**Background**

Restaurants, hotels and showrooms want an indoor service delivery robot. It carries dishes or goods from a counter to the guests, and shows advertising on the way. We sell service equipment to these businesses through a dealer catalogue. Their staff are not technicians, and their aisles are narrow.

**Goals**

- Carry 30 kg on three of our trays. Each is 200 mm deep, holds 10 kg and is fixed with M5 screws. Leave at least 190 mm from one tray level to the next.
- Drive at 1.2 m/s, climb 5° ramps and cross 10 mm door sills, all fully laden.
- Turn on the spot inside a 600 mm circle.
- Stop from full speed within 0.5 m on a level, dry floor.
- Work 8 hours on one charge.
- Show guests ahead a picture of at least 16 inches, apart from the touch screen. The touch screen's middle lies 900 to 1,200 mm above the floor.

**Constraints**

- At most 1,250 mm high and 45 kg empty.
- It stays upright when a guest pushes the touch screen with 40 N, and bears 150 N of weight from someone leaning on its top.
- Staff can roll it aside when it is switched off. An emergency stop is within reach.
- Dry indoor use, IP20, on floors mapped beforehand.
- It charges at our existing dock: 29 V, 8 A, with contacts 88 and 110 mm above the floor.
- 2,000 a year. Materials and bought parts should cost no more than €2,400 per robot.
- We have a general workshop for machining, sheet metal, welding, printing, finishing and assembly. The usual suppliers provide castings, forgings, mouldings, extrusions, rubber, electronics and standard parts.

**Design reasoning**

**What the floor asks of the drive**

I plan for 38 kg empty and 68 kg laden. On a 5° ramp the slope pulls back with 68 × 9.81 × sin 5° = 58 N, and rolling at 2% adds 13 N. Accelerating at 0.5 m/s² adds 34 N. On two 140 mm wheels that is 105 / 2 × 0.07 = 3.7 N m each, or 2.5 N m at steady speed. At 1.2 m/s the wheels turn at 164 rpm.

**Turning inside 600 mm**

Two drive wheels at the front and two castors behind would be the simplest base. But if the axle lies 120 mm ahead of the middle, the rear corners of a 460 × 452 mm base sweep a circle of about 725 mm. With the axle in the middle and 145 mm corner radii the circle is 525 mm. So the drive wheels stand in the middle, 320 mm apart, with a castor near each corner.

**Keeping the tyres down at a sill**

Six wheels on a rigid plate fail at the first sill. The castors touch the floor 138 mm ahead of the axle and 173 mm behind it. A front castor on 10 mm would lift the drive wheel 10 × 173 / 311 = 5.6 mm.

Instead, a rocker on each side carries the front castor at its nose and the drive wheel at its tail, on a pivot 94 mm ahead of the axle. The castor rises while the tyre stays down. A coil-over damper, leaning at 45°, presses on the tail with 30 N and adds about 22 N to the tyre's load. Rubber buffers end the swing at 4° each way. A third buffer on each rocker resists nodding. The rear castors are fixed to the chassis and take a push on the screen.

The tyre runs 46 mm to one side of the rocker, so an estimated 550 N at a sill twists it with 25 N m. The rocker is therefore 28 mm wide between axle and pivot, with a zigzag rib between its flanges. At 4,000 a year this shape suits die-cast A380, with only the bores, the threads and the castor's seat machined.

**A motor that can be pushed**

A worm gearmotor would hold on a ramp, but staff could not roll the robot away. A planetary gearmotor rolls, but adds length and gear noise beside each wheel. I choose direct-drive hub motors: 5 N m rated and 9 N m peak, against 3.7 N m needed. Stator, magnets and encoder are bought. The rim, axle and covers are ours.

Two 6002-2RS bearings straddle the load, so the 550 N puts 275 N on each. Their own seals are enough indoors. There is no holding brake, so the robot must not be parked on a ramp. A pressed stop or a flat battery can still leave it there, so each drive wheel must get a spring-applied brake, with a hand release that stays open while staff push. It needs at least 1.5 × 58 / 2 × 0.07 = 3.0 N m, to halt a rolling robot as well as hold it, and more room than the wheel well has now.

**Low steel, light arch**

The chassis is a 6 mm steel plate under a 4 mm steel deck, joined by eight posts. Battery and steel keep the centre of mass at an estimated 300 mm.

A single mast would carry each tray from its middle, and a load at the tray's edge would twist it. An arch holds both ends. Its uprights are 20 × 80 mm extrusions with three chambers. The middle one takes the joints and the outer two take cables. A steel foot enters from below and a bent aluminium bar from above, each lapping 115 mm with three countersunk M5 screws.

The payload's middle lies 61 mm behind the uprights (18 N m). A 40 N push at the top of the screen adds about 37 N m. Each 6 × 40 mm foot takes half: 28,000 / 1,600 = 17.5 MPa.

The tray threads repeat every 215 mm. They lie open behind holes in the perforated pan between the uprights, so trays come and go while the pan stays.

**Two screens facing forward**

An 18.5 inch portrait panel stands in a shallow steel cabinet on the front of the pan, behind 3 mm toughened glass. The computer sits below it. A fan draws room air through the front grille into the heat sink.

The 10.1 inch touch screen leans back 22° at the top of the arch, with its middle at about 1,045 mm. A stop button stands behind it, on top of the arch. From the front the touch screen hides that one, so a second stands in an upper corner of the cabinet's front, 866 mm above the floor.

The pan and cabinet block the view of a rear lidar, so there are two lidars, one at each end of the base. Two depth cameras look forward.

**What 2,000 a year and €2,400 decide**

Fifteen parts are sheet metal. Press tools for all of them would weigh on 2,000 robots, so they are cut by laser, and eleven of them are bent on the brake. The paired brackets and the feet are symmetrical, and one piece serves left and right. The uprights come from one extrusion, sawn and drilled. Castors, dampers and buffers are catalogue items.

The shells are ABS mouldings with walls of 2.5 to 3 mm. Formed sheet would need trimming, and bosses bonded on by hand.

**Power, stop and cables**

The pack holds 25.2 V × 25.6 Ah = 645 Wh, or 80 W over 8 hours. Computer, screens, fan and sensors take about 45 W, which leaves some 35 W for driving and losses.

Two brass strips on the rear of the white band meet the dock's contacts at 88 and 110 mm. A relay and diodes keep battery voltage off them.

Each stop button has two contacts, wired in series with the other button's. One drops the motor relay and the other opens the enable line, so each cuts the motor supply alone. The drivers' logic stays awake and brakes by shorting the windings.

Each motor cable leaves through its hollow axle. Stop and light cables climb the right upright, and the tablet's and top camera's cables the left. The computer's leads to base and head drop through a duct in front of the pan, and the front stop button's cores run with them.

**Building it and getting back in**

The drive units are built on the bench and rise into the chassis from below. The band follows, then the arch, pan, head and cabinet. The two dome halves slide in under the pan. Skirt and battery come last.

To reach a driver board or the power board, one removes a lidar, a dome half and a hatch. Pegs and dowels return the lidar to its aim. With battery and skirt off, a drive unit drops out once its cable is unplugged and unclipped and its pivot screw and lower damper screw are drawn. The arch stays up throughout.

**Check against the brief**

- Payload and trays: three places for 10 kg each, 215 mm apart (at least 190). Met.
- Speed and ramp: 1.2 m/s, with 3.7 N m needed and 5 N m rated. The tyres, with an estimated 204 N on them, need a friction of 105 / 204 = 0.51, under the 0.6 I count on. Met on a dry floor.
- 10 mm sill, laden: missed from standstill. With the rear castors against it, it needs an estimated 265 N, and the motors give 2 × 9 / 0.07 = 257 N, more than the tyres can grip at a friction of 0.6. It must arrive rolling. In reverse, laden, it manages only about 2 mm, so it has to turn and take sills forward. On a narrow strip under the tyre alone, the rocker would need 4.8° and has 4°, so the front castor hangs free for a moment. Larger rear castors and more load on the tyres must bring the force needed below the grip, now 0.6 × 204 = 122 N. The front castors are as small, need 1.04 times their own load at the edge, and must be sized too. The sizes have to be worked out, and the front castors may then lift sooner under a push.
- Turning circle: 525 mm. Met.
- Stopping: the tyres carry an estimated 204 N laden. At a friction of 0.6 that gives 1.8 m/s² and 0.40 m. To be tested. Down a 5° ramp I expect 0.8 m, so the controller must hold it to 0.7 m/s there. Even at a friction of 0.5 it then slows at (0.5 × 204 − 58) / 68 = 0.65 m/s² and stops in 0.7² / (2 × 0.65) = 0.38 m.
- 8 hours: not shown. Driving laden on the level takes 13 × 1.2 = 16 W of the 35 W. Losses and the brakes' coils, which draw current as long as the robot drives, must fit in the other 19 W. The dock's 29 V, less a diode's drop, doesn't quite fill seven cells (29.4 V), so the usable energy has to be worked out. To be tested.
- Picture 18.5 inches (at least 16), touch screen at about 1,045 mm (900 to 1,200), height 1,120 mm (at most 1,250), mass 38 kg (at most 45): met. Brakes, larger castors and bumper may add 7 kg.
- 40 N on the screen: at its top edge, after reversing, the robot tips at 373 × 145 / 1,110 = 49 N. Met on the estimated centre of mass with the present rear castors. Larger ones trail farther and sit farther in, which lowers the 49 N, so it must be worked out again with them. The front castors already lift at about 34 N, so the rocking needs a test.
- 150 N leaning: 41 MPa in the crossbar and 104 MPa in the tablet's steel bracket, against yields of about 240 and 235. Met in the metal. The tablet's plastic back is to be tested.
- Rolling by hand: 0.02 × 373 = 7 N empty, met as drawn; with brakes it hangs on their hand release, not in the model yet. Dock heights, and 8 A on a 10 A fuse: met. Stop buttons: met. The upper one, with its top at 1,089 mm, serves the sides and the rear; from the front the touch screen hides it, and there the second is in reach at 866 mm. IP20: to be tested.
- Cost: not costed. Laser-cut sheet, shared left and right parts and catalogue running gear serve it. The whole parts list must be priced against €2,400 before release.

Some weak spots remain. Pushed from behind at the head, the empty robot starts to nod at about 20 N and reaches its stops near 31 N. Stiffer middle buffers must be worked out, with the grip they cost at a sill. A 10 mm step taken laden at full speed may bring one notch of the rocker to 181 MPa, above its yield of 160, so the controller must cross mapped sills at 0.6 m/s. The blow grows with speed, and even if half of the 181 MPa came from the standing load, 181 × (0.5 + 0.25) = 136 MPa would be left. Sills recur, so the notch's fatigue life has to be worked out, and its radius enlarged if needed. The 68 kg still arrive with 12 J, against 7 J to lift them 10 mm; whether that carries the rear castors over is to be tested. The lower damper screw has no nut and relies on its locking patch, and the damper bracket's foot may pass its yield at a hard sill. The screw must get a longer thread and a nut, and the 3 mm bracket thicker sheet or a gusset. There is no bumper or drop sensor, which ties the robot to its mapped floor. It needs a bumper that cuts the motor supply on touch, and drop sensors that see an edge farther off than it takes to stop.

The model that follows has no brakes, larger castors, bumper or drop sensors yet, so these needs are missed. Their sizes and places have to be worked out, and all of them hold up its release: the sill because the brief asks for it, the others because guests walk beside this robot.

design.py (build123d, millimetres) builds the pieces and their assembly, and ends with product, the parts list, where each made piece names the folder of its shop programs. Its other words: bodies: what moves as one, the first standing still; joins: how the copies of a body hold; joints: a tree, each at 0 in the pose drawn; holds_by: the pair that keeps a setting, or hand, or load; stops: copies that meet at the end of a range; loops: pins that close a linkage; rolls: how it runs on the floor; springs: their two ends; cables: drawn only; order: each copy with the way it comes from, and how far; show: about six seconds of the product at work; along: threaded on before the wire is fixed; bends: pressed aside as the other moves; carries: the load of its use; yearly: how many are made in a year; spec: the ratings, loads, sizes and flows of such a product; drives: what moves each axis; tools: tool points with their payload. Part 1 of 4:

FILE: design.py
"""Indoor service robot: two hub-motor wheels, each on a sprung rocker with a front castor, under an arch that carries a tablet and a display.

x runs across the robot, +y is forward, and the drive axle lies over the origin.
"""
import functools
import math

from build123d import *


SIDES = (-1, 1)
ON_BASE = (Align.CENTER, Align.CENTER, Align.MIN)
HANGING = (Align.CENTER, Align.CENTER, Align.MAX)
CLEAR = {3: 3.4, 4: 4.5, 5: 5.5, 6: 6.6}  # clearance holes by thread

# ---- Base shells
BASE_W, BASE_L, BASE_R = 460, 452, 145  # plan at the foot of the band
SHELL_WALL = 3
SKIRT_Z, BAND_Z, RIM_Z, EAR_Z = 30, 55, 134, 175
SKIRT_DRAFT, BAND_DRAFT, EAR_DRAFT = 6, 5.5, 2
SKIRT_EDGE_R = 8
SEAM, ROOT_R = 0.3, 0.8  # between shells; inside corners of mouldings and castings
EAR_TOP_HALF, EAR_FOOT_HALF, EAR_R = 41, 80, 48
DOME = [(1, 0), (0.955, 23), (0.72, 34), (0.15, 37)]  # control points of its profile: share of the plan, rise
CHEEK_X, CHEEK_DRAFT = 199, 10
POCKET_W, POCKET_L, POCKET_R, POCKET_Y = 96, 96, 12, 110
TOP_SEAM_Y = 29  # the top parts under the pan, and each half slides off with the arch in place
KEY_Z, PANEL_D, PANEL_FLATS = 103, 19, 16.8  # the barrels of key switch and socket
DOCK_L, DOCK_W, DOCK_T, DOCK_STUDS, DOCK_ZS = 100, 10, 1.5, 70, (88, 110)
DOCK_STUD_L, DOCK_WASHER_T, DOCK_NUT_H = 15, 0.5, 2.4
TAB_X, TAB_Y, TAB_W = 74, 201, 24  # the band rises from below, past the chassis, until its tabs lie under the deck
LIP_Z, LIP_H, LIP_INSETS, LIP_FROM = RIM_Z - 2.5, 2.3, (3.9, 6.6), (90, 135)  # on the band's four corners, inside the tops' rims
CUP_D, CUP_FLOOR = 13, 2.5
CUPS = [(s * x, k * y) for x, y in ((25, 192), (203, 45)) for s in SIDES for k in SIDES]
WINDOW_W, WINDOW_H, LOW_CAMERA_Z, PANE_T, PANE_LAP = 80, 20, 101, 1, 4

# ---- Chassis
CHASSIS_Z, CHASSIS_T, CHASSIS_INSET, CHASSIS_TAIL, CHASSIS_WAIST = 70, 6, 15, -205, 199  # tail and waist let the dock studs and the barrels pass
CHASSIS_TOP = CHASSIS_Z + CHASSIS_T
DECK_Z, DECK_T, DECK_W, DECK_L, DECK_R = 126, 4, 260, 420, 45
DECK_TOP = DECK_Z + DECK_T
DECK_OPENING = (164, 374)  # the boards lift out through it
HATCH_W, HATCH_L, HATCH_T, HATCH_Y, HATCH_HOLES = 200, 58, 5, 105, (184, 36)
DOWEL_D, DOWEL_L, DOWEL_TIGHT, DOWEL_SLIP = 4, 8, 3.98, 4.03  # ISO 2338 m6, and its two reamed holes
DOWEL_FLOAT, LEAD_IN = 1, 0.4  # the second pin of a pair lies in a slot, with this much room each way; the chamfer of hole and slot
CLIP_T, CLIP_W, CLIP_REACH = 1.2, 10, 8  # nylon P-clips; reach: from the cable's side to the screw
MOTOR_CABLE, MOTOR_CLIP, ARCH_CABLE, ARCH_CLIP = 6, (77, 32), 5, (120, 58)
KEY_CABLE, CHARGE_CABLE, PANEL_LEAD_X = 3.5, 5, 193  # they run between the wheel housings and the uprights' feet
POST_D, POST_THREAD = 14, 14
OUTER_POSTS, INNER_POST = (284, 216), (88, 60)  # under four ears of the deck; beside each rocker's pivot, under a lug
POSTS = [(s * x, y) for s in SIDES for x, y in ((50, -196), INNER_POST, *((OUTER_POSTS[0] / 2, k * OUTER_POSTS[1] / 2) for k in SIDES))]
BATTERY_W, BATTERY_L, BATTERY_H, BATTERY_HOLES = 118, 190, 76, (70, 130)
BATTERY_SOCKET, BATTERY_SOCKET_AT = (20, 20, 10), (-4, -72)
TRAY_T, TRAY_R, TRAY_W, TRAY_HALF, TRAY_END, TRAY_Z = 2, 2, 122, 98, 120, 33
TRAY_CORNER_R, TRAY_SCREWS = 12, [(x * 45, y * 111) for x in SIDES for y in SIDES]

# ---- Wheels and suspension
# A rocker on each side shares its load between the drive wheel and the front castor, which rises over a sill while the tyre keeps its grip.
# A spring damper on its tail presses the tyre down. The rear castors are fixed to the chassis, and take a push on the touch screen or a brisk start.
WHEEL_D, TRACK = 140, 320
AXLE_Z = WHEEL_D / 2
RIM_D, RIM_BORE, RIM_W, RIM_PCD, RIM_SCREWS, RIM_THREAD = 126, 108, 36, 117, 6, 9
MAGNET_L, RIDGE_BORE, RIDGE_W = 22, 104, 3  # the magnet ring stops on a ridge in the rim
ENCODER_BORE, ENCODER_D, ENCODER_W = 38, 44, 3
COVER_D, COVER_T, PILOT_H, COVER_BOSS_D, COVER_RIB_H, COVER_RING_D, COVER_EYE = 125, 3, 3, 40, 3, 104, 27
BEARING_BORE, BEARING_D, BEARING_W, BEARING_AT = 15, 32, 9, 13  # bearing 6002-2RS; its inner face from the wheel's middle
BEARING_SHAFT, BEARING_SEAT, STATOR_PRESS, END_FLOAT = 14.99, 31.98, 0.03, 0.2  # g6 in the standing rings, N7 round the turning ones
STATOR_D, STATOR_L, STATOR_SEAT, STATOR_FLAT, MAGNET_BORE = 101, 20, 20, 9, 102
TEETH, COIL_HEAD, HALL_PITCH = 18, 4.5, 60  # three slots are 120 electrical degrees
AXLE_COLLAR, AXLE_END, AXLE_BORE, AXLE_BORE_END, AXLE_FLAT = 23, -75, 7.5, -6, 6.7
LEAD_W, LEAD_ZS, SLEEVE_T = 7, (-19, -1), 1.5  # the cable leaves the bore through a slot, in a bend of three diameters
ARM_X, ARM_W, ARM_HUB_W, ARM_WEB, ARM_RIM, ARM_DRAFT = 114, 20, 29.6, 5, 4.5, 3
PIVOT_Y, PIVOT_Z, PIVOT_D, BUSH_D, SWING = 94, 59, 8, 10, 4
ARM_HUB_R, ARM_BOSS_R, ARM_EYE_R, ARM_BELLY, ARM_BORE = 9.5, 14, 8, 21, 15.02
# The overhung wheel twists the rocker between axle and pivot, so it is wider there, and a rib zigzags between its flanges
TRUSS_W, TRUSS_ENDS, TRUSS_RAMPS, TRUSS_RIB = 28, (-68, -6), (14, 8), 3.5
TRUSS_KNEES = [(-94, 11), (-74, -17), (-57, -2), (-41, -19), (-23, -1), (-5, -19)]  # from the pivot
CASTOR_D, CASTOR_W, CASTOR_H, CASTOR_TRAIL, CASTOR_PLATE, CASTOR_HOLES = 65, 22, 86, 20, 60, 48
CASTOR_Y, REAR_CASTOR, CASTOR_SWING = 158, (123, -153), CASTOR_TRAIL + CASTOR_D / 2
CASTORS = [(s * x, y) for s in SIDES for x, y in (REAR_CASTOR, (ARM_X, CASTOR_Y))]
SADDLE_T, SADDLE_L, SADDLE_CORNER = 4, 120, (18, 22)  # a rear castor's bracket; its feet lie under the chassis, their rear corners cut off
SADDLE_W, SADDLE_SCREWS = CASTOR_PLATE + 4 * SADDLE_T, [(s * 52, y) for s in SIDES for y in (-4, 22)]
PAD_W, PAD_H, PAD_STOCK = 12, 8, 1  # two bars across the rocker's nose carry the castor
FORK_W, FORK_L, FORK_BASE, FORK_EAR, FORK_R, FORK_SCREWS, FORK_DOWELS = 40, 36, 6, 4, 2, (22, 22), 22
FORK_REACH, FORK_NOSE, FORK_THROAT_R = 36, 10, 6  # from the middle of its base to the pivot; its ears beyond the pivot
FORK_H = CHASSIS_Z - PIVOT_Z + FORK_NOSE
BUMP_D, BUMP_H, CUSHION_REACH = 25, 15, 24
BUMPS = [(s * ARM_X, y) for s in SIDES for y in (0, PIVOT_Y + CUSHION_REACH, CASTOR_Y)]  # a stop over each end of a rocker; the middle one lies on it, and springs the body against nodding
DAMPER_L, DAMPER_LEAN, DAMPER_STROKE, DAMPER_FOOT = 90, 45, 16, (-24, 52)  # between its eyes; backward; foot: y and z of its eye on the rocker
DAMPER_HEAD = (DAMPER_FOOT[0] - DAMPER_L * math.sin(math.radians(DAMPER_LEAN)), DAMPER_FOOT[1] + DAMPER_L * math.cos(math.radians(DAMPER_LEAN)))
DAMPER_D, DAMPER_ROD, DAMPER_GLAND, DAMPER_EYE_D, DAMPER_PIN_L = 12, 4, 34, 13, 20
SPRING_WIRE, SPRING_D, SPRING_FREE, SPRING_L, SPRING_Z = 1.8, 18, 49, 40, 12  # 3.4 N/mm: 30 N as it stands, 10 N with the tyre right down
LUG_X, LUG_W, LUG_FOOT, LUG_R, LUG_HOLE = ARM_X - ARM_W / 2, 40, 25, 8.5, 6.1  # the damper's bracket
LUG_SCREWS, DAMPER_X = [(17, s * 12) for s in SIDES], LUG_X - DAMPER_PIN_L / 2
WELL_W, WELL_L, AXLE_WAY = 54, 150, (-65, 28)  # ways through the chassis for the wheel, and for axle and damper
GUARD_W, GUARD_R, GUARD_WALL, GUARD_DROP, GUARD_SCREWS = 59.6, 78, 2, 2.5, (-12, 85)  # the wheel housing; drop: of its middle, under the chassis's top
ARM_FACE = ARM_X + ARM_W / 2 - TRACK / 2  # the arm's outer face along the axle
THREAD_START = ARM_FACE - ARM_W + 0.5

# ---- Arch
ARCH_Y, ARCH_X = -8, 221  # its middle plane, its outer faces
UPRIGHT_T, UPRIGHT_D, UPRIGHT_R, UPRIGHT_WALL, UPRIGHT_BACK = 20, 80, 7, 2.5, 5
INNER_X = ARCH_X - UPRIGHT_T
CORE_X = INNER_X + UPRIGHT_BACK  # feet and core lie against this face of the uprights' middle chamber
NECK_Z = 895  # the uprights end and the head begins
BAR_W, CORE_T, CORE_R, CORE_Z, LAP = 40, 8, 58, 1019, 115
CORE_TOP = CORE_Z + CORE_T / 2
LAP_SCREWS = (20, 55, 90)  # from each end of an upright
FOOT_T, FOOT_R, FOOT_IN, FOOT_OUT, FOOT_TOE, FOOT_BOLT_X = 6, 8, 87, 116, 168, 178
FOOT_BOLTS = [s * y for s in SIDES for y in (FOOT_IN + 8, FOOT_OUT - 8)]
HEAD_WALL, HEAD_DRAFT = 2.5, 1
HEAD_TOP, HEAD_BOTTOM, HEAD_OUTER_R, HEAD_INNER_R = 1050, 1008, 82, 45
HEAD_FULLNESS = 4  # weight of a section's corner: 0.7 gives an ellipse
POD = [(138, 124, 1050, 40, 4), (120, 118, 1058, 58, 2.4), (100, 98, 1064, 74, 1.8),
       (80, 78, 1070, 90, 1.4), (36, 36, 1070, 94, 1.4), (0, 0, 1070, 94, 1.4)]  # x below, x above, top, reach to the rear, fullness
LIGHT_L, LIGHT_H, LIGHT_Z, LIGHT_FLOOR, LIGHT_SCREWS = 196, 20, 1041, -70, 110
HEAD_SCREWS = [(s * x, z) for s in SIDES for x, z in ((135, 1036), (165, 1033))]
HEAD_SPLIT, HEAD_RIB_X = -15, 150  # the shells part on the arch's middle plane, and wells meet bosses this far behind it
HEAD_SADDLES, TONGUE_H, GROOVE_INSET = (60, 110), 2.5, 1.15  # ribs under the core; the front shell's tongue in the rear one's rebate
LEG_SCREW_Y, LEG_SCREW_Z, LEG_RIBS = 11, 912, (-3.5, 3.5, 40)  # each leg of each shell is screwed to the core between two ribs
STOP_X, STOP_Z, STOP_HOLE = 68, 1062, 16.2
HAT_LEFT, HAT_RIGHT, HAT_FOOT, HAT_W, BRACKET_T = -44, 87, 22, 30, 3
HAT_SCREWS, MOUNT_FOOT_SCREWS = (HAT_LEFT - 14, HAT_RIGHT + 14), (-22, 22)
TOP_CAMERA_D, TOP_CAMERA_EARS = 18, 32

# ---- Tablet
TABLET_W, TABLET_H, TABLET_R, TABLET_LEAN = 245, 158, 14, 22
TABLET_BEVEL, TABLET_RIM, TABLET_T, TABLET_WALL, GLASS_T = (12, 8), 13, 18, 2.5, 1.8
TABLET_PLANE = Plane((0, 45, 1040), x_dir=(-1, 0, 0), z_dir=(0, math.cos(math.radians(TABLET_LEAN)), math.sin(math.radians(TABLET_LEAN))))
TABLET_WELLS, TOUCH_Z = (186, 108), 9
TOUCH_W, TOUCH_H, GLASS_INSET = 229, 146, 3
GASKET_T, LEDGE_Z = 1, TABLET_T - GLASS_T - 0.7  # the foam is squeezed by 30%
ANTENNAS = [(s * 45, 50) for s in SIDES]
MOUNT_W, MOUNT_SCREWS, MOUNT_SLOT = 76, [(x * 28, y) for x in SIDES for y in (-3, 11)], (24, 11, 4)
MOUNT_NECK_W, MOUNT_NECK_H, MOUNT_NECK_Z = 100, 46, 1039

# ---- Perforated pan and display cabinet
PAN_T, PAN_R, PAN_BOTTOM, PAN_FRONT, PAN_REAR, PAN_SHELF, PAN_CORNER_Z = 2, 2, 176, 33, -46, -20, 242
PAN_CORNER_R = 30
PAN_SHIM, SHIM_L, SHIM_W, SHIM_R, PAN_HOLE = 1, 44, 50, 4, 6  # plastic shims keep its springy flanges off the uprights' paint
GRID, GRID_D, GRID_COLUMNS, GRID_ROWS, FIELD_ROWS, GRID_Z = 23, 6, 17, 29, 5, 185
# Each upright has four M5 threads at each of three levels. The lower pair holds the pan; the upper pair lies open behind holes in its flange, for a 10 kg tray
FIXING_LEVELS, FIXING_PITCH, SHELF_DEPTH = (315, 530, 745), (28, 30), 200
CABINET_W, CABINET_H, CABINET_Z, CABINET_T, CABINET_R = 360, 612, 285, 1, 1
CABINET_MID = CABINET_Z + CABINET_H / 2
CABINET_LIP, CABINET_GAP = 26, 0.5  # gap: on each side, between the two trays
CABINET_STEP = CABINET_T + CABINET_GAP
LCD_W, LCD_H, LCD_T, LCD_Z, PICTURE = 255, 430, 14, 630, (230.4, 409.8)  # 18.5 inch panel
LCD_EARS, STUD_X, STUD_PITCH = (270, 380), 162, 190
RAIL_T, RAIL_WEB_X, RAIL_IN, RAIL_OUT, RAIL_L = 1.5, 150, 126, 172, 420
# Six pillars on the pan's studs clamp the cabinet's back and the rails, and carry its front
HEXAGON_STANDOFF_M = 4  # thread, major diameter
HEXAGON_STANDOFF_L = 40  # length
HEXAGON_STANDOFF_AF = 7  # width across flats
HEXAGON_STANDOFF_DEPTH = 10  # thread depth from each end; half of L where it runs right through
CABINET_FRONT = PAN_FRONT + 2 * CABINET_T + RAIL_T + HEXAGON_STANDOFF_L
LCD_WINDOW, COVER_GLASS, COVER_GLASS_T = (PICTURE[0] + 3, PICTURE[1] + 3), (LCD_W, LCD_H + 4), 3
TAPE_T, LCD_FOAM_T, LCD_AIR = 1, 4, 2.8  # tape bonds the glass behind the window; foam on the panel's steel bezel backs it
FOAM_WINDOW, FOAM_R = (LCD_WINDOW[0] + 2, LCD_WINDOW[1] + 2), 3
LCD_BACK = CABINET_FRONT - CABINET_T - TAPE_T - COVER_GLASS_T - LCD_AIR - LCD_T
SPEAKER_X, SPEAKER_Z, SPEAKER_W, SPEAKER_HOLES, FAN_W, FAN_T, FAN_HOLES = 115, 345, 52, 42, 60, 15, 50
# The computer sits below the panel. Its fan draws room air through a foam collar, and blows it into the fins; the air leaves at the cabinet's top
COMPUTER_Z, COMPUTER_SIZE, COMPUTER_HOLES, COMPUTER_RISE = 380, (146, 102), (136, 92), 6
SINK_L, SINK_H, SINK_BASE, FINS, FIN_PITCH, FIN_T = 70, 16.5, 4, 15, 4.2, 1.2
PORT, PORT_PITCH, TOP_PORT_X, FAN_PORT = (15, 16, 11), 19, 50, (-64, 22)  # the computer's sockets
COLLAR_BORE, COLLAR_D, COLLAR_T, GRILLE_SLOT = 54, 64, 5, 3.5
HIGH_CAMERA_Z, HIGH_CAMERA_RISE, CAMERA_EARS = 866, 14, 102
FRONT_STOP_X, OUTLET_X = 160, 101  # level with the high camera: the second stop button, and the middle of each row of air outlets
DUCT_W, DUCT_D, DUCT_WALL, DUCT_Z = 40, 20, 4, 150
DUCT_SCREWS = [(0, GRID_Z + k * GRID) for k in (0, 2)]
GROMMET_SLOT, GROMMET_LIP, GROMMET_Y = (36, 13), 2, 44.5
CLINCH_HOLE = 4.2  # for M3 clinch nuts and standoffs

# ---- Sensors and boards
LIDAR_D, LIDAR_H, LIDAR_Y, LIDAR_Z, LIDAR_PCD = 72, 41, 103, 159, 48
HOUSING_D, HOUSING_WALL = 76, 2.5
FLANGE_W, FLANGE_L, FLANGE_R, FLANGE_Y, FLANGE_GAP = 86, 91, 11, 5.5, 0.7  # it squeezes the foam gasket by 30% onto the pocket's floor
HOUSING_EARS, HOUSING_FOOT_D = [(x * 34, y) for x in SIDES for y in (-31, 42)], 8  # its feet stand on the hatch, through that floor
PEG_PITCH, PEG_Y, SOCKET_Y, SOCKET_D, SOCKET_PITCH = 42, 43, 17, 10, 0.75  # two pegs aim it; its lead plugs into a socket sunk in the hatch
HOUSING_PEGS = [(s * PEG_PITCH / 2, PEG_Y) for s in SIDES]
HATCH_TOP = DECK_TOP + HATCH_T
POCKET_FLOOR = HATCH_TOP + SHELL_WALL
CAMERA_BRACKET_Y, CAMERA_BRACKET_SCREWS = 186, [(x * 51, 202) for x in SIDES]
BOARD_T, BOARD_R, BOARD_Z = 1.6, 3, CHASSIS_TOP + 8
DRIVER_SIZE, DRIVER_HOLES, DRIVERS = (78, 76), (70, 68), [(x * 41, 143) for x in SIDES]
POWER_SIZE, POWER_HOLES, POWER_AT = (158, 80), (150, 72), (0, -146)
LIGHT_BOARD, LIGHT_HOLES = (170, 16), [(s * LIGHT_SCREWS / 2, 0) for s in SIDES]
DRIVER_PLUGS = {"supply": (-22, -31), "phases": (12, -32), "bus": (-4, 33), "sensors": (18, 33)}
POWER_PLUGS = {"battery": (0, 32), "left supply": (-24, 34), "right supply": (24, 34), "left bus": (-52, 33), "right bus": (52, 33), "key": (-72, 14), "socket": (72, 14), "stop": (68, -14),
               "dock": (0, -32), "rear lidar": (-51, -33), "front lidar": (-36, -33), "computer": (27, -32), "signals": (53, -33)}


def corners(pitch, at=(0, 0)):
    """Four points of a rectangle about a middle."""
    return [(at[0] + x * pitch[0] / 2, at[1] + y * pitch[1] / 2) for x in SIDES for y in SIDES]


def tan(degrees):
    return math.tan(math.radians(degrees))


BOARD_POSTS = [p for at in DRIVERS for p in corners(DRIVER_HOLES, at)] + corners(POWER_HOLES, POWER_AT)
LIDAR_PLACES = [Rot(0, 0, turn) * Pos(0, LIDAR_Y, POCKET_FLOOR + FLANGE_GAP) for turn in (180, 0)]
LIDAR_SCREWS = [(x, s * (LIDAR_Y + y)) for s in SIDES for x, y in HOUSING_EARS]
HATCH_SCREWS = [p for s in SIDES for p in corners(HATCH_HOLES, (0, s * HATCH_Y))]
HATCH_DOWELS = corners((HATCH_HOLES[0], 2 * HATCH_Y))
BAND_SCREWS = corners((2 * TAB_X, 2 * TAB_Y))
CLIP_SCREWS = [(s * (MOTOR_CLIP[0] + MOTOR_CABLE / 2 + CLIP_REACH), MOTOR_CLIP[1]) for s in SIDES] + corners((2 * ARCH_CLIP[0], 2 * (ARCH_CLIP[1] + CLIP_REACH) + ARCH_CABLE))
RIM_INSET = (RIM_Z - BAND_Z) * tan(BAND_DRAFT)


def facing(origin, normal, x_dir=None):
    """A plane through a point, with z along the normal."""
    return Plane(origin, x_dir=x_dir or ((0, 1, 0) if abs(normal[0]) > 0.9 else (1, 0, 0)), z_dir=normal)


def band_plane(out, z):
    """On the band's outer face at a height, on the side that looks toward (x, y); z points outward."""
    reach = (BASE_W if out[0] else BASE_L) / 2 - (z - BAND_Z) * tan(BAND_DRAFT)
    return facing((out[0] * reach, out[1] * reach + abs(out[0]) * ARCH_Y, z), (out[0], out[1], tan(BAND_DRAFT)))


def tapered(plane, w, l, r, height, draft):
    """A rounded block on a plane, which narrows as it rises."""
    with BuildPart() as block:
        with BuildSketch(plane):
            SlotOverall(w, l) if 2 * r == l else RectangleRounded(w, l, r)
        extrude(amount=height, taper=draft)
    return block.part


def pair(xs, ys, radius=0):
    """A rectangle between limits, and its like on the left."""
    size = abs(xs[1] - xs[0]), abs(ys[1] - ys[0])
    with BuildSketch(mode=Mode.PRIVATE) as both, Locations(*[(s * sum(xs) / 2, sum(ys) / 2) for s in SIDES]):
        RectangleRounded(*size, radius) if radius else Rectangle(*size)
    return both.sketch


def about(middle, width):
    return middle - width / 2, middle + width / 2


def peg(plane, d, height, draft=0.5):
    """A round pin on a plane, which narrows as it rises."""
    return Solid.make_cone(d / 2, d / 2 - height * tan(draft), height, plane)


# ======== Base shells
def base_block(inset, z, height, draft):
    """The base's plan, drawn in by an inset, rising from z with a draft."""
    return tapered(Plane.XY.offset(z), BASE_W - 2 * inset, BASE_L - 2 * inset, BASE_R - inset, height, draft)


@functools.cache
def skirt_body(wall=0):
    with BuildPart() as body:
        add(tapered(facing((0, 0, BAND_Z - SEAM), (0, 0, -1)), BASE_W - 2 * wall, BASE_L - 2 * wall, BASE_R - wall, BAND_Z - SEAM - SKIRT_Z - wall, SKIRT_DRAFT))
        fillet(body.edges().group_by(Axis.Z)[0], SKIRT_EDGE_R - wall)
    return body.part


def skirt_cups():
    """Cups that rise from the skirt's floor to the chassis plate."""
    return [peg(facing((x, y, CHASSIS_Z), (0, 0, -1)), CUP_D + 2 * CUP_FLOOR, CHASSIS_Z - SKIRT_Z - 1, -1.5) for x, y in CUPS]


def skirt_openings():
    """Ways for wheels, castors and battery, and the hollows of the cups."""
    with BuildPart() as ways:
        with BuildSketch(Plane.XY.offset(SKIRT_Z)):
            add(pair(about(TRACK / 2, WELL_W), about(0, WELL_L), 10))
            RectangleRounded(TRAY_W + 6, 2 * TRAY_END + 6, TRAY_CORNER_R + 3)
        extrude(amount=SHELL_WALL)
        add([peg(Plane((x, y, SKIRT_Z)), 2 * CASTOR_SWING + 8, SKIRT_EDGE_R, 1) for x, y in CASTORS])
        for x, y in CUPS:
            add(peg(facing((x, y, CHASSIS_Z - CUP_FLOOR), (0, 0, -1)), CUP_D, CHASSIS_Z - CUP_FLOOR - SKIRT_Z, -1.5))
            add(peg(facing((x, y, CHASSIS_Z - CUP_FLOOR), (0, 0, 1)), CLEAR[4], CUP_FLOOR))
    return ways.part


def make_skirt():
    with BuildPart() as skirt:
        add(skirt_body())
        add(skirt_body(SHELL_WALL), mode=Mode.SUBTRACT)
        add(skirt_cups())
        add(skirt_openings(), mode=Mode.SUBTRACT)
    return skirt.part


def ear_prism(inset, z0, top):
    """The side view of the ears that flare up to the uprights, on a slab from z0, across the whole base."""
    foot, neck = (EAR_FOOT_HALF - inset, RIM_Z - inset), (EAR_TOP_HALF - inset, top)
    with BuildPart() as prism:
        with BuildSketch(facing((0, ARCH_Y, 0), (1, 0, 0))):
            with BuildLine():
                Polyline((0, z0), (BASE_L, z0), (BASE_L, foot[1]), foot)
                RadiusArc(foot, neck, EAR_R + inset)
                Line(neck, (0, top))
                mirror(about=Plane.YZ)
            make_face()
        extrude(amount=BASE_W, both=True)
    return prism.part


@functools.cache
def band_body(wall=0):
    with BuildPart() as body:
        add(base_block(wall, BAND_Z, RIM_Z - BAND_Z, BAND_DRAFT))
        add(base_block(wall + RIM_INSET, RIM_Z, EAR_Z - RIM_Z, EAR_DRAFT))
        if not wall:
            add(ear_prism(0, BAND_Z, EAR_Z - SEAM), mode=Mode.INTERSECT)
    return body.part


def band_tabs():
    """Tabs that lie under the deck."""
    with BuildPart() as tabs:
        with BuildSketch(Plane.XY.offset(DECK_Z)):
            with Locations(*corners((2 * TAB_X, 2 * TAB_Y + 9))):
                RectangleRounded(TAB_W, 25, 3)
            with Locations(*BAND_SCREWS):
                Circle(CLEAR[4] / 2, mode=Mode.SUBTRACT)
        extrude(amount=-SHELL_WALL)
        for x, y in corners((2 * TAB_X, BASE_L - 2 * RIM_INSET - 2 * SHELL_WALL + 1)):  # haunches up to the rim
            add(tapered(Plane((x, y, DECK_Z)), TAB_W, SHELL_WALL, 0.5, RIM_Z - DECK_Z, 2))
    return tabs.part


def band_corners():
    """The four corners of the rim, as far as the lips run."""
    w, l = BASE_W / 2 - LIP_FROM[0], BASE_L / 2 - LIP_FROM[1]
    return [tapered(Plane((x, y, LIP_Z)), w, l, 1, EAR_Z - LIP_Z + 1, -3) for x, y in corners((BASE_W - w, BASE_L - l))]


def band_lips():
    """Lips that lean with the dome, and centre the tops on the rim."""
    outer, inner = (RIM_INSET + inset for inset in LIP_INSETS)
    with BuildPart() as lips:
        add(base_block(RIM_INSET + 1, LIP_Z, RIM_Z - LIP_Z, BAND_DRAFT))
        add(base_block(outer, RIM_Z, LIP_H, 32))
        add(base_block(inner + 0.1, LIP_Z, RIM_Z + LIP_H - LIP_Z, -1), mode=Mode.SUBTRACT)
    return [lips.part & corner for corner in band_corners()]


def band_window():
    """The low depth camera looks out here."""
    return tapered(facing((0, BASE_L / 2 + 1, LOW_CAMERA_Z), (0, -1, 0)), WINDOW_W, WINDOW_H, 6, 14, 3)


def panel_hole(side, length=-7):
    """The hole with two flats for the key switch (-1) or the socket (1), from just outside the band, inward or outward."""
    x = band_plane((side, 0), KEY_Z).origin.X + side * 1.5
    with BuildPart() as hole:
        with BuildSketch(facing((x, ARCH_Y, KEY_Z - 0.15), (side, 0, 0))):
            Circle(PANEL_D / 2 + 0.4)
            Rectangle(PANEL_FLATS + 0.4, 2 * PANEL_D, mode=Mode.INTERSECT)
        extrude(amount=length, taper=math.copysign(1, -length))
    return hole.part


def band_holes():
    """Where the studs of the dock strips pass."""
    return [Plane(band_plane((0, -1), z).location * Pos(s * DOCK_STUDS / 2, 0)) for z in DOCK_ZS for s in SIDES]


def band_moulding():
    with BuildPart() as band:
        add(band_body())
        add(band_body(SHELL_WALL), mode=Mode.SUBTRACT)
        add([band_tabs(), *band_lips()])
        add(band_window(), mode=Mode.SUBTRACT)
        add([panel_hole(s) for s in SIDES], mode=Mode.SUBTRACT)
    return band.part


def make_band():
    with BuildPart() as band:
        add(band_moulding())
        with Locations(*band_holes()):
            Cylinder(CLEAR[3] / 2, 4 * SHELL_WALL, mode=Mode.SUBTRACT)
    return band.part


TOP_Z = RIM_Z  # the tops rest on the band
CHEEK_OUT = ARCH_X - SHELL_WALL - SEAM


def dome_cap(wall):
    """The band's rim, swept inward and upward along the dome's profile."""
    w, l, r = BASE_W / 2 - RIM_INSET, BASE_L / 2 - RIM_INSET, BASE_R - RIM_INSET
    slopes = [math.atan2(b[1] - a[1], (a[0] - b[0]) * w) for a, b in zip(DOME, DOME[1:])]
    plans, skins = [], []
    for (share, rise), a, b in zip(DOME, slopes[:1] + slopes, slopes + slopes[-1:]):
        inset, drop = (wall * f((a + b) / 2) / math.cos((a - b) / 2) for f in (math.sin, math.cos))
        plans.append((w * share - inset, l * share - inset, r * share - inset, TOP_Z + rise - drop))
    for s in SIDES:
        skins.append(Face.make_bezier_surface([[(s * x, k * (y - c), z) for k in SIDES] for x, y, c, z in plans]))
        skins.append(Face.make_bezier_surface([[(k * (x - c), s * y, z) for k in SIDES] for x, y, c, z in plans]))
        skins += [Face.make_bezier_surface([[(s * x, k * (y - c), z), (s * x, k * y, z), (s * (x - c), k * y, z)] for x, y, c, z in plans], [[1, math.sqrt(0.5), 1]] * len(plans)) for k in SIDES]
    ends = [Face(Wire([e for skin in skins for e in skin.edges() if all(abs((e @ t).Z - plan[3]) < 1e-4 for t in (0, 1))])) for plan in (plans[0], plans[-1])]
    return Solid(Shell(skins + ends)).fix()


@functools.cache
def dome(wall=0):
    """The dome and the two cheeks that rise from it behind the ears; with a wall, the room under them."""
    with BuildPart() as body:
        add(dome_cap(wall))
        top, low = EAR_Z - SEAM + bool(wall), TOP_Z + 2 - wall
        with BuildPart(mode=Mode.PRIVATE) as cheeks:
            with BuildSketch(Plane.XZ):
                Polygon((CHEEK_X + wall - (top - low) * tan(CHEEK_DRAFT), low), (CHEEK_OUT + 1, low), (CHEEK_OUT + 1, top), (CHEEK_X + wall, top), align=None)
                mirror(about=Plane.YZ)
            extrude(amount=BASE_L / 2, both=True)
            add(ear_prism(wall, BAND_Z, top), mode=Mode.INTERSECT)
        add(cheeks.part)
    return body.part


def top_pocket(side, wall=0):
    """The rear (-1) or front (1) lidar pocket; with a wall, its outside."""
    with BuildPart() as pocket:
        add(tapered(Plane((0, side * POCKET_Y, POCKET_FLOOR - wall)), POCKET_W + 2 * wall, POCKET_L + 2 * wall, POCKET_R + wall, 45, -3))
        fillet(pocket.edges().group_by(Axis.Z)[0], ROOT_R + wall)
    return pocket.part


def top_inside(side):
    """The pocket's walls, and in the rear half a rib along the seam."""
    under = dome(SHELL_WALL / 2).fuse(Solid.make_box(200, 340, 20, Plane((-100, -170, DECK_Z))))
    rib = tapered(facing((0, TOP_SEAM_Y - 2.5, EAR_Z - 3), (0, 0, -1)), 340, 2.2, 0.5, 20, 0.6)
    return [solid & under for solid in [top_pocket(side, SHELL_WALL)] + [rib] * (side < 0)]


def flange_holes():
    """Room for the lidar housing's feet and pegs, about its axis."""
    with BuildSketch(mode=Mode.PRIVATE) as holes:
        with Locations(*HOUSING_EARS):
            Circle(HOUSING_FOOT_D / 2 + 0.5)
        with Locations(*HOUSING_PEGS):
            Circle(DOWEL_D / 2 + 0.5)
    return holes.sketch


def top_holes(side):
    """In the pocket's floor, all inside the gasket: ways for the lidar's feet, pegs and plug."""
    with BuildPart() as holes:
        with BuildSketch(Plane((0, side * LIDAR_Y, HATCH_TOP), x_dir=(side, 0, 0))):
            add(flange_holes())
            with Locations((0, SOCKET_Y)):
                Circle(12)
        extrude(amount=SHELL_WALL)
    return holes.part


def top_ways(side):
    """Notches for the ears, all that lies beyond the seam, and in the front half the duct's way."""
    notches = [tapered(Plane((s * (CHEEK_OUT + 10.5), ARCH_Y, RIM_Z - 5)), 21.6, 2 * EAR_FOOT_HALF + 1, 0.8, 50, 0.6) for s in SIDES]
    beyond = tapered(Plane((0, TOP_SEAM_Y - side * (BASE_L / 2 - 2 * SEAM), RIM_Z - 5)), 2 * BASE_W, BASE_L, 1, 50, 0.6)
    duct = tapered(Plane((0, PAN_FRONT, 160)), DUCT_W + 2.5, 2 * DUCT_D + 2.5, 1.5, 18, 3)
    return notches + [beyond] + [duct] * (side > 0)


def base_top(side):
    with BuildPart() as top:
        add(dome())
        add(dome(SHELL_WALL), mode=Mode.SUBTRACT)
        add(top_inside(side))
        for cut in (top_pocket(side), top_holes(side), *top_ways(side)):
            add(cut, mode=Mode.SUBTRACT)
    return top.part


def make_rear_top():
    return base_top(-1)


def make_front_top():
    return base_top(1)


HOUSING_H, HOUSING_DROP = LIDAR_Z - POCKET_FLOOR - FLANGE_GAP, SHELL_WALL + FLANGE_GAP


def housing_room():
    with BuildPart() as room:
        add(peg(Plane.XY, HOUSING_D - 2 * HOUSING_WALL, HOUSING_H - HOUSING_WALL, 3))
        fillet(room.edges().group_by(Axis.Z)[-1], ROOT_R)
    return room.part


def make_lidar_housing():
    with BuildPart() as housing:
        add(peg(Plane.XY, HOUSING_D, HOUSING_H, 3))
        with BuildSketch(), Locations((0, FLANGE_Y)):
            RectangleRounded(FLANGE_W, FLANGE_L, FLANGE_R)
        extrude(amount=HOUSING_WALL)
        fillet(housing.edges().filter_by(lambda e: abs(e.center().Z - HOUSING_WALL) < 0.01 and e.is_closed), ROOT_R)
        add(housing_room(), mode=Mode.SUBTRACT)
        add([peg(facing((x, y, 0), (0, 0, -1)), HOUSING_FOOT_D, HOUSING_DROP, 1) for x, y in HOUSING_EARS])
        add([peg(facing((x, y, 0), (0, 0, -1)), DOWEL_D + 0.02, HOUSING_DROP + 3) for x, y in HOUSING_PEGS])
        chamfer(housing.edges().group_by(Axis.Z)[0], 0.5)
        with Locations(*HOUSING_EARS):
            Hole(CLEAR[4] / 2)
        with PolarLocations(LIDAR_PCD / 2, 3, 90):
            Hole(CLEAR[3] / 2)
        Hole(10)  # the lidar's plug
    return housing.part


def make_lidar_gasket():
    with BuildPart() as gasket:
        with BuildSketch():
            with Locations((0, FLANGE_Y)):
                RectangleRounded(FLANGE_W, FLANGE_L, FLANGE_R)
            Circle(HOUSING_D / 2 - 2 * HOUSING_WALL, mode=Mode.SUBTRACT)
            add(flange_holes(), mode=Mode.SUBTRACT)
        extrude(amount=GASKET_T)
    return gasket.part


# ======== Arch and head
def upright_chambers():
    """Width, depth and middle of each chamber: the bar's in the middle, a cable way on each side."""
    wide = UPRIGHT_T - UPRIGHT_BACK - UPRIGHT_WALL
    x, near, far = (UPRIGHT_BACK - UPRIGHT_WALL) / 2, BAR_W / 2 + 0.3 + UPRIGHT_WALL, UPRIGHT_D / 2 - UPRIGHT_WALL
    return [(wide, BAR_W + 0.6, 0.5, (x, 0))] + [(wide, far - near, UPRIGHT_R - UPRIGHT_WALL, (x, s * (near + far) / 2)) for s in SIDES]


UPRIGHT_L = NECK_Z - SEAM - EAR_Z
LAP_ZS = [z for d in LAP_SCREWS for z in (EAR_Z + d, NECK_Z - d)]
PAN_THREADS, TRAY_THREADS = ([(y, z + k * FIXING_PITCH[1] / 2) for z in FIXING_LEVELS for y in about(0, FIXING_PITCH[0])] for k in SIDES)


def make_upright():
    with BuildPart() as upright:
        with BuildSketch():
            RectangleRounded(UPRIGHT_T, UPRIGHT_D, UPRIGHT_R)
            for w, d, r, at in upright_chambers():
                with Locations(at):
                    RectangleRounded(w, d, r, mode=Mode.SUBTRACT)
        extrude(amount=UPRIGHT_L)
        with Locations(*[facing((-UPRIGHT_T / 2, 0, z - EAR_Z), (-1, 0, 0)) for z in LAP_ZS]):
            CounterSinkHole(CLEAR[5] / 2, 5.6, UPRIGHT_BACK + 1, 90)
        with Locations(*[facing((-UPRIGHT_T / 2, y, z - EAR_Z), (-1, 0, 0)) for y, z in PAN_THREADS + TRAY_THREADS]):
            Hole(2.5, UPRIGHT_BACK + 1)
    return upright.part


def head_rows(side, wall):
    """Control sections from the right upright over to the left: inner (x, z), outer (x, z), depth, fullness."""
    depth, past, arc = UPRIGHT_D / 2 - wall, bool(wall), 0.448  # arc: where a quarter circle's handles end
    edges = []
    for x, z, r in ((INNER_X + wall, HEAD_BOTTOM + wall, HEAD_INNER_R + wall), (ARCH_X - wall, HEAD_TOP - wall, HEAD_OUTER_R - wall)):
        leg = [(x, NECK_Z - past + (z - r - NECK_Z + past) * k / 3) for k in range(4)]
        edges.append(leg + [(x, z - arc * r), (x - arc * r, z), (x - r, z)])
    rows = [(a, b, depth, HEAD_FULLNESS) for a, b in zip(*edges)]
    for x_in, x_out, top, reach, fullness in POD:
        shift = 0.5 * wall * (side < 0) * min(x_out / 60, 1)
        rows.append(((x_in - shift, HEAD_BOTTOM + wall), (x_out - shift, top - wall), *((reach - wall, fullness) if side < 0 else (depth, HEAD_FULLNESS))))
    return rows + [((-a[0], a[1]), (-b[0], b[1]), d, n) for a, b, d, n in rows[-2::-1]]


@functools.cache
def head_body(side, wall=0):
    """The rear (-1) or front (1) half of the head, lofted through conic sections; with a wall, its room, which runs 1 past the parting and the ends."""
    rows, root, skins = head_rows(side, wall), ARCH_Y - side * bool(wall), []
    for edge in (0, 1):
        net = []
        for *rims, depth, _ in rows:
            rim, other = (Vector(x, root, z) for x, z in (rims[edge], rims[1 - edge]))
            crest = Vector(0, ARCH_Y + side * depth - root, 0)
            net.append([rim, rim + crest + (other - rim).normalized() * depth * tan(HEAD_DRAFT), (rim + other) / 2 + crest])
        skins += [Face.make_bezier_surface(net[k:k + 4], [[1, row[3], 1] for row in rows[k:k + 4]]) for k in range(0, len(rows) - 1, 3)]
    edges = [e for skin in skins for e in skin.edges()]
    lies = lambda axis, at: [e for e in edges if all(abs(tuple(e @ t)[axis] - at) < 1e-4 for t in (0, 0.5, 1))]
    end_z = rows[0][0][1]
    chords = [Edge.make_line(*((x, root, z) for x, z in row[:2])) for row in (rows[0], rows[-1])]
    ends = [Face(Wire([chord, *(e for e in lies(2, end_z) if e.center().X * chord.center().X > 0)])) for chord in chords]
    return Solid(Shell([*skins, *ends, Face(Wire(lies(1, root) + chords))])).fix()


def head_notches():
    """The stop button and the top camera come through the parting."""
    return [Solid.make_cylinder(d / 2, 20, Plane((x, ARCH_Y, STOP_Z - 4))) for x, d in ((STOP_X, 22), (0, TOP_CAMERA_D + 1))]


def head_parting(inset, reach):
    """The face on which the shells part, drawn in by an inset, and swept toward the rear."""
    rims = [[(row[edge][0], ARCH_Y, row[edge][1]) for row in head_rows(1, inset)] for edge in (0, 1)]
    with BuildLine(mode=Mode.PRIVATE) as outline:
        for rim in rims:
            for k in range(0, len(rim) - 1, 3):
                Bezier(*rim[k:k + 4])
        for end in (0, -1):
            Line(rims[0][end], rims[1][end])
    return Solid.extrude(Face(outline.wire()), (0, -reach, 0))


def head_groove():
    """The rebate in the rear shell's rim."""
    return head_parting(GROOVE_INSET, TONGUE_H + SEAM)


def head_tongues():
    """The two tongues on the front shell's rim, along the outside and the inside of the arch."""
    strips = head_parting(GROOVE_INSET + 0.15, TONGUE_H).cut(head_parting(HEAD_WALL - 0.1, TONGUE_H))
    return strips.cut(Solid.make_box(BASE_W, BASE_L, 10, Plane((-BASE_W / 2, -BASE_L / 2, NECK_Z - 8))), *head_notches()).solids()


def head_ribs(side):
    """Forks that grip the edge of the core, saddles under it, and ledges on both its faces in each leg."""
    ribs, out = [], (0, side, 0)
    for s in SIDES:
        for x, start, z, height in [(HEAD_RIB_X, BAR_W / 2 - 6, CORE_Z, 28)] + [(x, 4, CORE_Z - 6, 18) for x in HEAD_SADDLES]:
            rib = tapered(facing((s * x, ARCH_Y + side * start, z), out), 1.5, height, 0.5, 90, -0.5)
            ribs.append(rib.cut(tapered(facing((s * x, ARCH_Y + side * BAR_W / 2, CORE_Z), (0, -side, 0)), 8, CORE_T + 0.2, 0.2, BAR_W / 2, -1)))
        for z in LEG_RIBS:
            foot = facing((s * (CORE_X + CORE_T / 2), ARCH_Y + side * 4, LEG_SCREW_Z + z), out)
            ribs += tapered(foot, UPRIGHT_T + 2, 1.5, 0.5, UPRIGHT_D / 2, -0.5).cut(tapered(foot, CORE_T + 0.35, 6, 0.5, UPRIGHT_D / 2, 0.5)).solids()
    return ribs


def leg_holes(side):
    """Where the screws pass the inner face of each leg; z points into the arch."""
    return [facing((s * (INNER_X + 0.13), ARCH_Y + side * LEG_SCREW_Y, LEG_SCREW_Z), (-s, 0, 0)) for s in SIDES]


def light_prism(inset, y):
    return tapered(facing((0, y, LIGHT_Z), (0, -1, 0)), LIGHT_L - 2 * inset, LIGHT_H - 2 * inset, LIGHT_H / 2 - inset, 40, -1)


def rear_inside():
    """Screw bosses, ribs, and the trough behind the lens."""
    ends = [facing((x, ARCH_Y + HEAD_SPLIT, z), (0, -1, 0)) for x, z in HEAD_SCREWS]
    return [peg(p, 6, 45, -0.5).cut(peg(p, 2.4, 17, 0.3)) for p in ends] + head_ribs(-1) + [light_prism(-2, LIGHT_FLOOR + HEAD_WALL)]


def rear_outside():
    """The trough, with holes for the lens's screws and the light's lead."""
    holes = [peg(facing((x, LIGHT_FLOOR, LIGHT_Z), (0, 1, 0)), d, HEAD_WALL) for x, d in ((-LIGHT_SCREWS / 2, CLEAR[3]), (0, 12), (LIGHT_SCREWS / 2, CLEAR[3]))]
    return [light_prism(0, LIGHT_FLOOR), *holes]


def make_head_rear():
    with BuildPart() as shell:
        add(head_body(-1))
        add(head_body(-1, HEAD_WALL).cut(*rear_inside()), mode=Mode.SUBTRACT)
        add([*rear_outside(), *head_notches(), head_groove()], mode=Mode.SUBTRACT)
        with Locations(*leg_holes(-1)):
            Cylinder(CLEAR[4] / 2, 3 * HEAD_WALL, mode=Mode.SUBTRACT)
    return shell.part


def mount_neck(wall=0):
    """The neck that reaches from the front shell to the tablet's back."""
    with BuildPart() as neck:
        add(tapered(facing((0, ARCH_Y + 12 - wall, MOUNT_NECK_Z), (0, 1, 0)), MOUNT_NECK_W - 2 * wall, MOUNT_NECK_H - 2 * wall + 4, 9 - wall, 60, 1.5))
        split(bisect_by=TABLET_PLANE.offset(-SEAM), keep=Keep.BOTTOM)
    return neck.part


def front_wells(length):
    """The outside of the screw wells, which reach over to the rear shell's bosses."""
    return [peg(facing((x, ARCH_Y + HEAD_SPLIT, z), (0, 1, 0)), 10, length, -0.5) for x, z in HEAD_SCREWS]


def front_room():
    return head_body(1, HEAD_WALL).cut(*front_wells(60), *head_ribs(1))


def front_outside():
    floors = [facing((x, ARCH_Y + HEAD_SPLIT + HEAD_WALL, z), (0, 1, 0)) for x, z in HEAD_SCREWS]
    return [peg(p, 6.2, 58, -0.5).fuse(peg(p.reverse(), 3.2, HEAD_WALL)) for p in floors]


def make_head_front():
    with BuildPart() as shell:
        add(head_body(1))
        add(mount_neck())
        add(front_room(), mode=Mode.SUBTRACT)
        add([*front_wells(2 - HEAD_SPLIT), *head_tongues()])
        add([mount_neck(HEAD_WALL), *front_outside(), *head_notches()], mode=Mode.SUBTRACT)
        with Locations(*leg_holes(1)):
            Cylinder(CLEAR[4] / 2, 3 * HEAD_WALL, mode=Mode.SUBTRACT)
    return shell.part


LENS_SEAT, LENS_WIDEST = LIGHT_FLOOR - BOARD_T, -81


def lens_outline():
    with BuildPart() as prism:
        for way, depth in ((-1, 30), (1, LENS_SEAT - LENS_WIDEST)):
            add(tapered(facing((0, LENS_WIDEST, LIGHT_Z), (0, way, 0)), LIGHT_L, LIGHT_H, LIGHT_H / 2, depth, 0.75))
    return prism.part


def lens_bosses():
    ends = [facing((s * LIGHT_SCREWS / 2, LENS_SEAT, LIGHT_Z), (0, -1, 0)) for s in SIDES]
    return [peg(p, 5.8, 30, -0.75).cut(peg(p, 2.5, 22, 0.75)) for p in ends]


def make_light_lens():
    with BuildPart() as lens:
        add(head_body(-1))
        add(lens_outline(), mode=Mode.INTERSECT)
        add(head_body(-1, HEAD_WALL).cut(*lens_bosses()), mode=Mode.SUBTRACT)
    return lens.part


# ======== Tablet: z = 0 is its back
def tablet_block(inset, z, height, draft=1):
    """The tablet's outline, drawn in by an inset, from z toward the front (height > 0) or the back."""
    return tapered(facing((0, 0, z), (0, 0, math.copysign(1, height))), TABLET_W - 2 * inset, TABLET_H - 2 * inset, TABLET_R - inset, abs(height), draft)


def tablet_body(wall=0):
    (wide, deep), step = TABLET_BEVEL, 0.53 * wall
    with BuildPart() as body:
        for inset, z in ((wide + 0.3 * wall, wall), (wall + 0.2, deep + step), (wall, TABLET_RIM)):
            with BuildSketch(Plane.XY.offset(z)):
                RectangleRounded(TABLET_W - 2 * inset, TABLET_H - 2 * inset, TABLET_R - wall - (inset - wall) / 3)
        loft(ruled=True)
    return body.part

def tablet_bosses():
    return [peg(facing((x, y, TOUCH_Z), (0, 0, -1)), 10.5, TOUCH_Z - 1, -1) for x, y in corners(TABLET_WELLS)]


def tablet_holes():
    with BuildPart() as holes:
        for x, y in corners(TABLET_WELLS):
            add(peg(Plane((x, y, 0)), 6.8, TOUCH_Z - TABLET_WALL, 1))
            add(peg(Plane((x, y, 0)), CLEAR[3] + 0.1, TOUCH_Z, 0.3))
        with BuildSketch():
            with Locations(*MOUNT_SCREWS):
                Circle(CLEAR[3] / 2)
            with Locations((0, MOUNT_SLOT[2])):
                SlotOverall(*MOUNT_SLOT[:2])
        extrude(amount=TABLET_WALL)
    return holes.part


def make_tablet_back():
    with BuildPart() as back:
        add(tablet_body())
        add(tablet_body(TABLET_WALL), mode=Mode.SUBTRACT)
        add(tablet_bosses())
        add(tablet_holes(), mode=Mode.SUBTRACT)
    return back.part


def make_tablet_bezel():
    with BuildPart() as bezel:
        add(tablet_block(0, TABLET_RIM, TABLET_T - TABLET_RIM, 3))
        add(tablet_block(TABLET_WALL + 0.25, TABLET_RIM, -2))  # lip into the back
        add(tablet_block(TABLET_WALL + 1.6, TABLET_RIM - 2, 2.6), mode=Mode.SUBTRACT)
        add(tablet_block(GLASS_INSET - 1.1, TABLET_T, LEDGE_Z - TABLET_T), mode=Mode.SUBTRACT)  # the glass lies here
        with BuildSketch(Plane.XY.offset(TABLET_RIM)):
            RectangleRounded(TOUCH_W + 1, TOUCH_H + 1, 4)
        extrude(amount=TABLET_T - TABLET_RIM, mode=Mode.SUBTRACT)
    return bezel.part


def make_screen_gasket():
    with BuildPart() as gasket:
        with BuildSketch():
            RectangleRounded(TABLET_W - 2 * GLASS_INSET, TABLET_H - 2 * GLASS_INSET, TABLET_R - GLASS_INSET)
            RectangleRounded(TOUCH_W + 1, TOUCH_H + 1, 4, mode=Mode.SUBTRACT)
        extrude(amount=GASKET_T)
    return gasket.part


# ======== Sheet metal
def folded(plane, points, thickness, radius, width):
    """A strip of one thickness along a middle line, bent to an inside radius, a width across the plane."""
    path = [Vector(p) for p in points]
    lefts = [Vector(0, 0, 1).cross(b - a).normalized() for a, b in zip(path, path[1:])]
    mitres = [(a + b) / (1 + a.dot(b)) * thickness / 2 for a, b in zip(lefts[:1] + lefts, lefts + lefts[-1:])]
    rims = {s: [p + m * s for p, m in zip(path, mitres)] for s in SIDES}
    with BuildPart() as strip:
        with BuildSketch(plane) as section:
            Polygon(*rims[-1], *reversed(rims[1]), align=None)
            for s in SIDES:
                for corner, a, b in zip(rims[s][1:], lefts, lefts[1:]):
                    fillet(section.vertices().sort_by_distance(corner)[0], radius + thickness * (a.cross(b).Z * s < 0))
        extrude(amount=width / 2, both=True)
    return strip.part


def grid_holes():
    """A column of holes along each edge, and a field across the bottom."""
    half = GRID_COLUMNS // 2
    return [(c * GRID, GRID_Z + r * GRID) for c in range(-half, half + 1) for r in range(GRID_ROWS) if abs(c) == half or r < FIELD_ROWS]


STUDS = [(s * STUD_X, LCD_Z + k * STUD_PITCH) for s in SIDES for k in (-1, 0, 1)]


def make_perforated_pan():
    x, y, bend = INNER_X - PAN_SHIM - PAN_T / 2, PAN_FRONT - PAN_T / 2, PAN_T + PAN_R
    top, flat = NECK_Z - bend, INNER_X - PAN_SHIM - bend
    with BuildPart() as pan:
        add(folded(Plane.XY.offset((PAN_BOTTOM + NECK_Z) / 2), [(-x, PAN_REAR), (-x, y), (x, y), (x, PAN_REAR)], PAN_T, PAN_R, NECK_Z - PAN_BOTTOM))
        with BuildSketch(Plane.YZ):  # the side flanges slope up at the bottom, and are relieved at the top
            Polygon((PAN_REAR, PAN_BOTTOM), (PAN_FRONT - 12, PAN_BOTTOM), (PAN_REAR, PAN_CORNER_Z), align=None)
            with Locations((PAN_FRONT, NECK_Z)):
                Rectangle(2 * bend + 2, 2 * bend + 2)
        extrude(amount=INNER_X, both=True, mode=Mode.SUBTRACT)
        fillet(pan.edges().filter_by(Axis.X).filter_by_position(Axis.Z, *about(PAN_CORNER_Z, 1)), PAN_CORNER_R)
        add(folded(Plane.YZ, [(y, top - 10), (y, NECK_Z - PAN_T / 2), (PAN_SHELF, NECK_Z - PAN_T / 2)], PAN_T, PAN_R, 2 * flat - 2))
        with BuildSketch(Plane.XZ.offset(-PAN_FRONT)):
            with Locations(*[at for at in grid_holes() if at not in DUCT_SCREWS]):
                Circle(GRID_D / 2)
            with Locations(*DUCT_SCREWS):
                Circle(CLEAR[4] / 2)
            with Locations(*STUDS):
                Circle(2)
        extrude(amount=PAN_T, mode=Mode.SUBTRACT)
        with Locations(*[facing((0, ARCH_Y + y, z), (1, 0, 0)) for y, z in PAN_THREADS + TRAY_THREADS]):
            Cylinder(PAN_HOLE / 2, 2 * ARCH_X, mode=Mode.SUBTRACT)
    return pan.part


def make_pan_shim():
    with BuildPart() as shim:
        with BuildSketch():
            RectangleRounded(SHIM_L, SHIM_W, SHIM_R)
            with Locations(*corners(FIXING_PITCH)):
                Circle(PAN_HOLE / 2, mode=Mode.SUBTRACT)
        extrude(amount=PAN_SHIM)
    return shim.part


def sheet_box(w, h, depth):
    """A tray of the cabinet's sheet, its outside on z = 0, with four flanges and open corners."""
    t, flat = CABINET_T / 2, CABINET_T + CABINET_R + 0.5
    with BuildPart() as box:
        for plane, span, across in ((Plane.XZ, w, h), (Plane.YZ, h, w)):
            add(folded(plane, [(t - span / 2, depth), (t - span / 2, t), (span / 2 - t, t), (span / 2 - t, depth)], CABINET_T, CABINET_R, across - 2 * flat))
    return box.part


CABINET_BACK_PLANE = facing((0, PAN_FRONT, CABINET_MID), (0, 1, 0), (-1, 0, 0))
CABINET_FRONT_PLANE = facing((0, CABINET_FRONT, CABINET_MID), (0, -1, 0))
CLINCHES = corners(COMPUTER_HOLES, (0, COMPUTER_Z)), [(s * CAMERA_EARS / 2, HIGH_CAMERA_Z) for s in SIDES]
SPEAKER_SCREWS = [p for s in SIDES for p in corners((SPEAKER_HOLES,) * 2, (s * SPEAKER_X, SPEAKER_Z))]


def in_cabinet(points):
    return [(x, z - CABINET_MID) for x, z in points]


def make_cabinet_back():
    with BuildPart() as back:
        add(sheet_box(CABINET_W - 2 * CABINET_STEP, CABINET_H - 2 * CABINET_STEP, CABINET_LIP))
        with Locations(*in_cabinet(STUDS)):
            Hole(CLEAR[4] / 2 + 0.25)
        with Locations(*in_cabinet(CLINCHES[0] + CLINCHES[1])):
            Hole(CLINCH_HOLE / 2)
        with BuildSketch(facing((0, -CABINET_H / 2, GROMMET_Y - PAN_FRONT), (0, 1, 0))):  # the duct opens here
            SlotOverall(*GROMMET_SLOT)
        extrude(amount=4, mode=Mode.SUBTRACT)
    return back.part


def make_cabinet_front():
    depth = CABINET_FRONT - PAN_FRONT - 2
    with BuildPart() as front:
        add(sheet_box(CABINET_W, CABINET_H, depth))
        with BuildSketch():  # windows and grilles
            with Locations(*in_cabinet([(0, LCD_Z)])):
                RectangleRounded(*LCD_WINDOW, 2)
            with Locations(*in_cabinet([(0, HIGH_CAMERA_Z)])):
                RectangleRounded(WINDOW_W, WINDOW_H, 6)
            for places, pitch, lengths in (([(s * SPEAKER_X, SPEAKER_Z) for s in SIDES], 6, (46, 42, 34, 22)), ([(0, COMPUTER_Z)], 5.5, (53, 52, 48, 40, 26))):  # speakers, air inlet
                with Locations(*in_cabinet(places)):
                    for k in range(1 - len(lengths), len(lengths)):
                        with Locations((0, pitch * k)):
                            SlotOverall(lengths[abs(k)], GRILLE_SLOT)
            with Locations(*in_cabinet([(s * OUTLET_X, HIGH_CAMERA_Z) for s in SIDES])), GridLocations(7, 0, 12, 1):  # air outlets
                SlotOverall(WINDOW_H, GRILLE_SLOT, rotation=90)
            with Locations(*in_cabinet([(FRONT_STOP_X, HIGH_CAMERA_Z)])):
                Circle(STOP_HOLE / 2)
            with Locations(*in_cabinet(SPEAKER_SCREWS)):
                Circle(CLEAR[3] / 2)
            with Locations(*in_cabinet(STUDS)):
                Circle(CLEAR[4] / 2 + 0.25)
        extrude(amount=CABINET_T, mode=Mode.SUBTRACT)
        with Locations((0, -CABINET_H / 2, depth)):  # notch for the duct
            Box(DUCT_W + 2, 4, 2 * DUCT_D, mode=Mode.SUBTRACT)
    return front.part


def foam_frame(outside, t):
    with BuildPart() as frame:
        with BuildSketch():
            RectangleRounded(*outside, FOAM_R)
            RectangleRounded(*FOAM_WINDOW, FOAM_R, mode=Mode.SUBTRACT)
        extrude(amount=t)
    return frame.part


def make_glass_tape():
    return foam_frame(COVER_GLASS, TAPE_T)


def make_display_gasket():
    return foam_frame((LCD_W, LCD_H), LCD_FOAM_T)


def make_fan_collar():
    with BuildPart() as collar:
        with BuildSketch():
            Circle(COLLAR_D / 2)
            Circle(COLLAR_BORE / 2, mode=Mode.SUBTRACT)
        extrude(amount=COLLAR_T)
    return collar.part


def drill(points, d):
    """Through holes along z in the piece that is being built."""
    with Locations(*points):
        Hole(d / 2)


def pin_seats(plane, pitch, depth):
    """A round hole and, further along x, a slot, for two pins that enter the face that the plane lies on."""
    with BuildPart() as seats:
        for wider, deep, taper in ((0, depth, 0), (2 * LEAD_IN, LEAD_IN, 45)):
            with BuildSketch(plane.reverse()):
                with Locations((-pitch / 2, 0)):
                    Circle((DOWEL_SLIP + wider) / 2)
                with Locations((pitch / 2, 0)):
                    SlotCenterToCenter(2 * DOWEL_FLOAT, DOWEL_SLIP + wider)
            extrude(amount=deep, taper=taper)
    return seats.part


FOOT_HOLES = [(s * FOOT_BOLT_X, ARCH_Y + y) for s in SIDES for y in FOOT_BOLTS]
FORK_HOLES = [p for s in SIDES for p in corners(FORK_SCREWS, (s * ARM_X, PIVOT_Y - FORK_REACH))]
FORK_PINS = corners((2 * ARM_X, FORK_DOWELS), (0, PIVOT_Y - FORK_REACH))
GUARD_HOLES = corners((TRACK + 2 * GUARD_SCREWS[0], 2 * GUARD_SCREWS[1]))
CASTOR_BOLTS = [p for at in CASTORS for p in corners((CASTOR_HOLES,) * 2, at)]
SADDLE_HOLES = [(s * REAR_CASTOR[0] + x, REAR_CASTOR[1] + y) for s in SIDES for x, y in SADDLE_SCREWS]
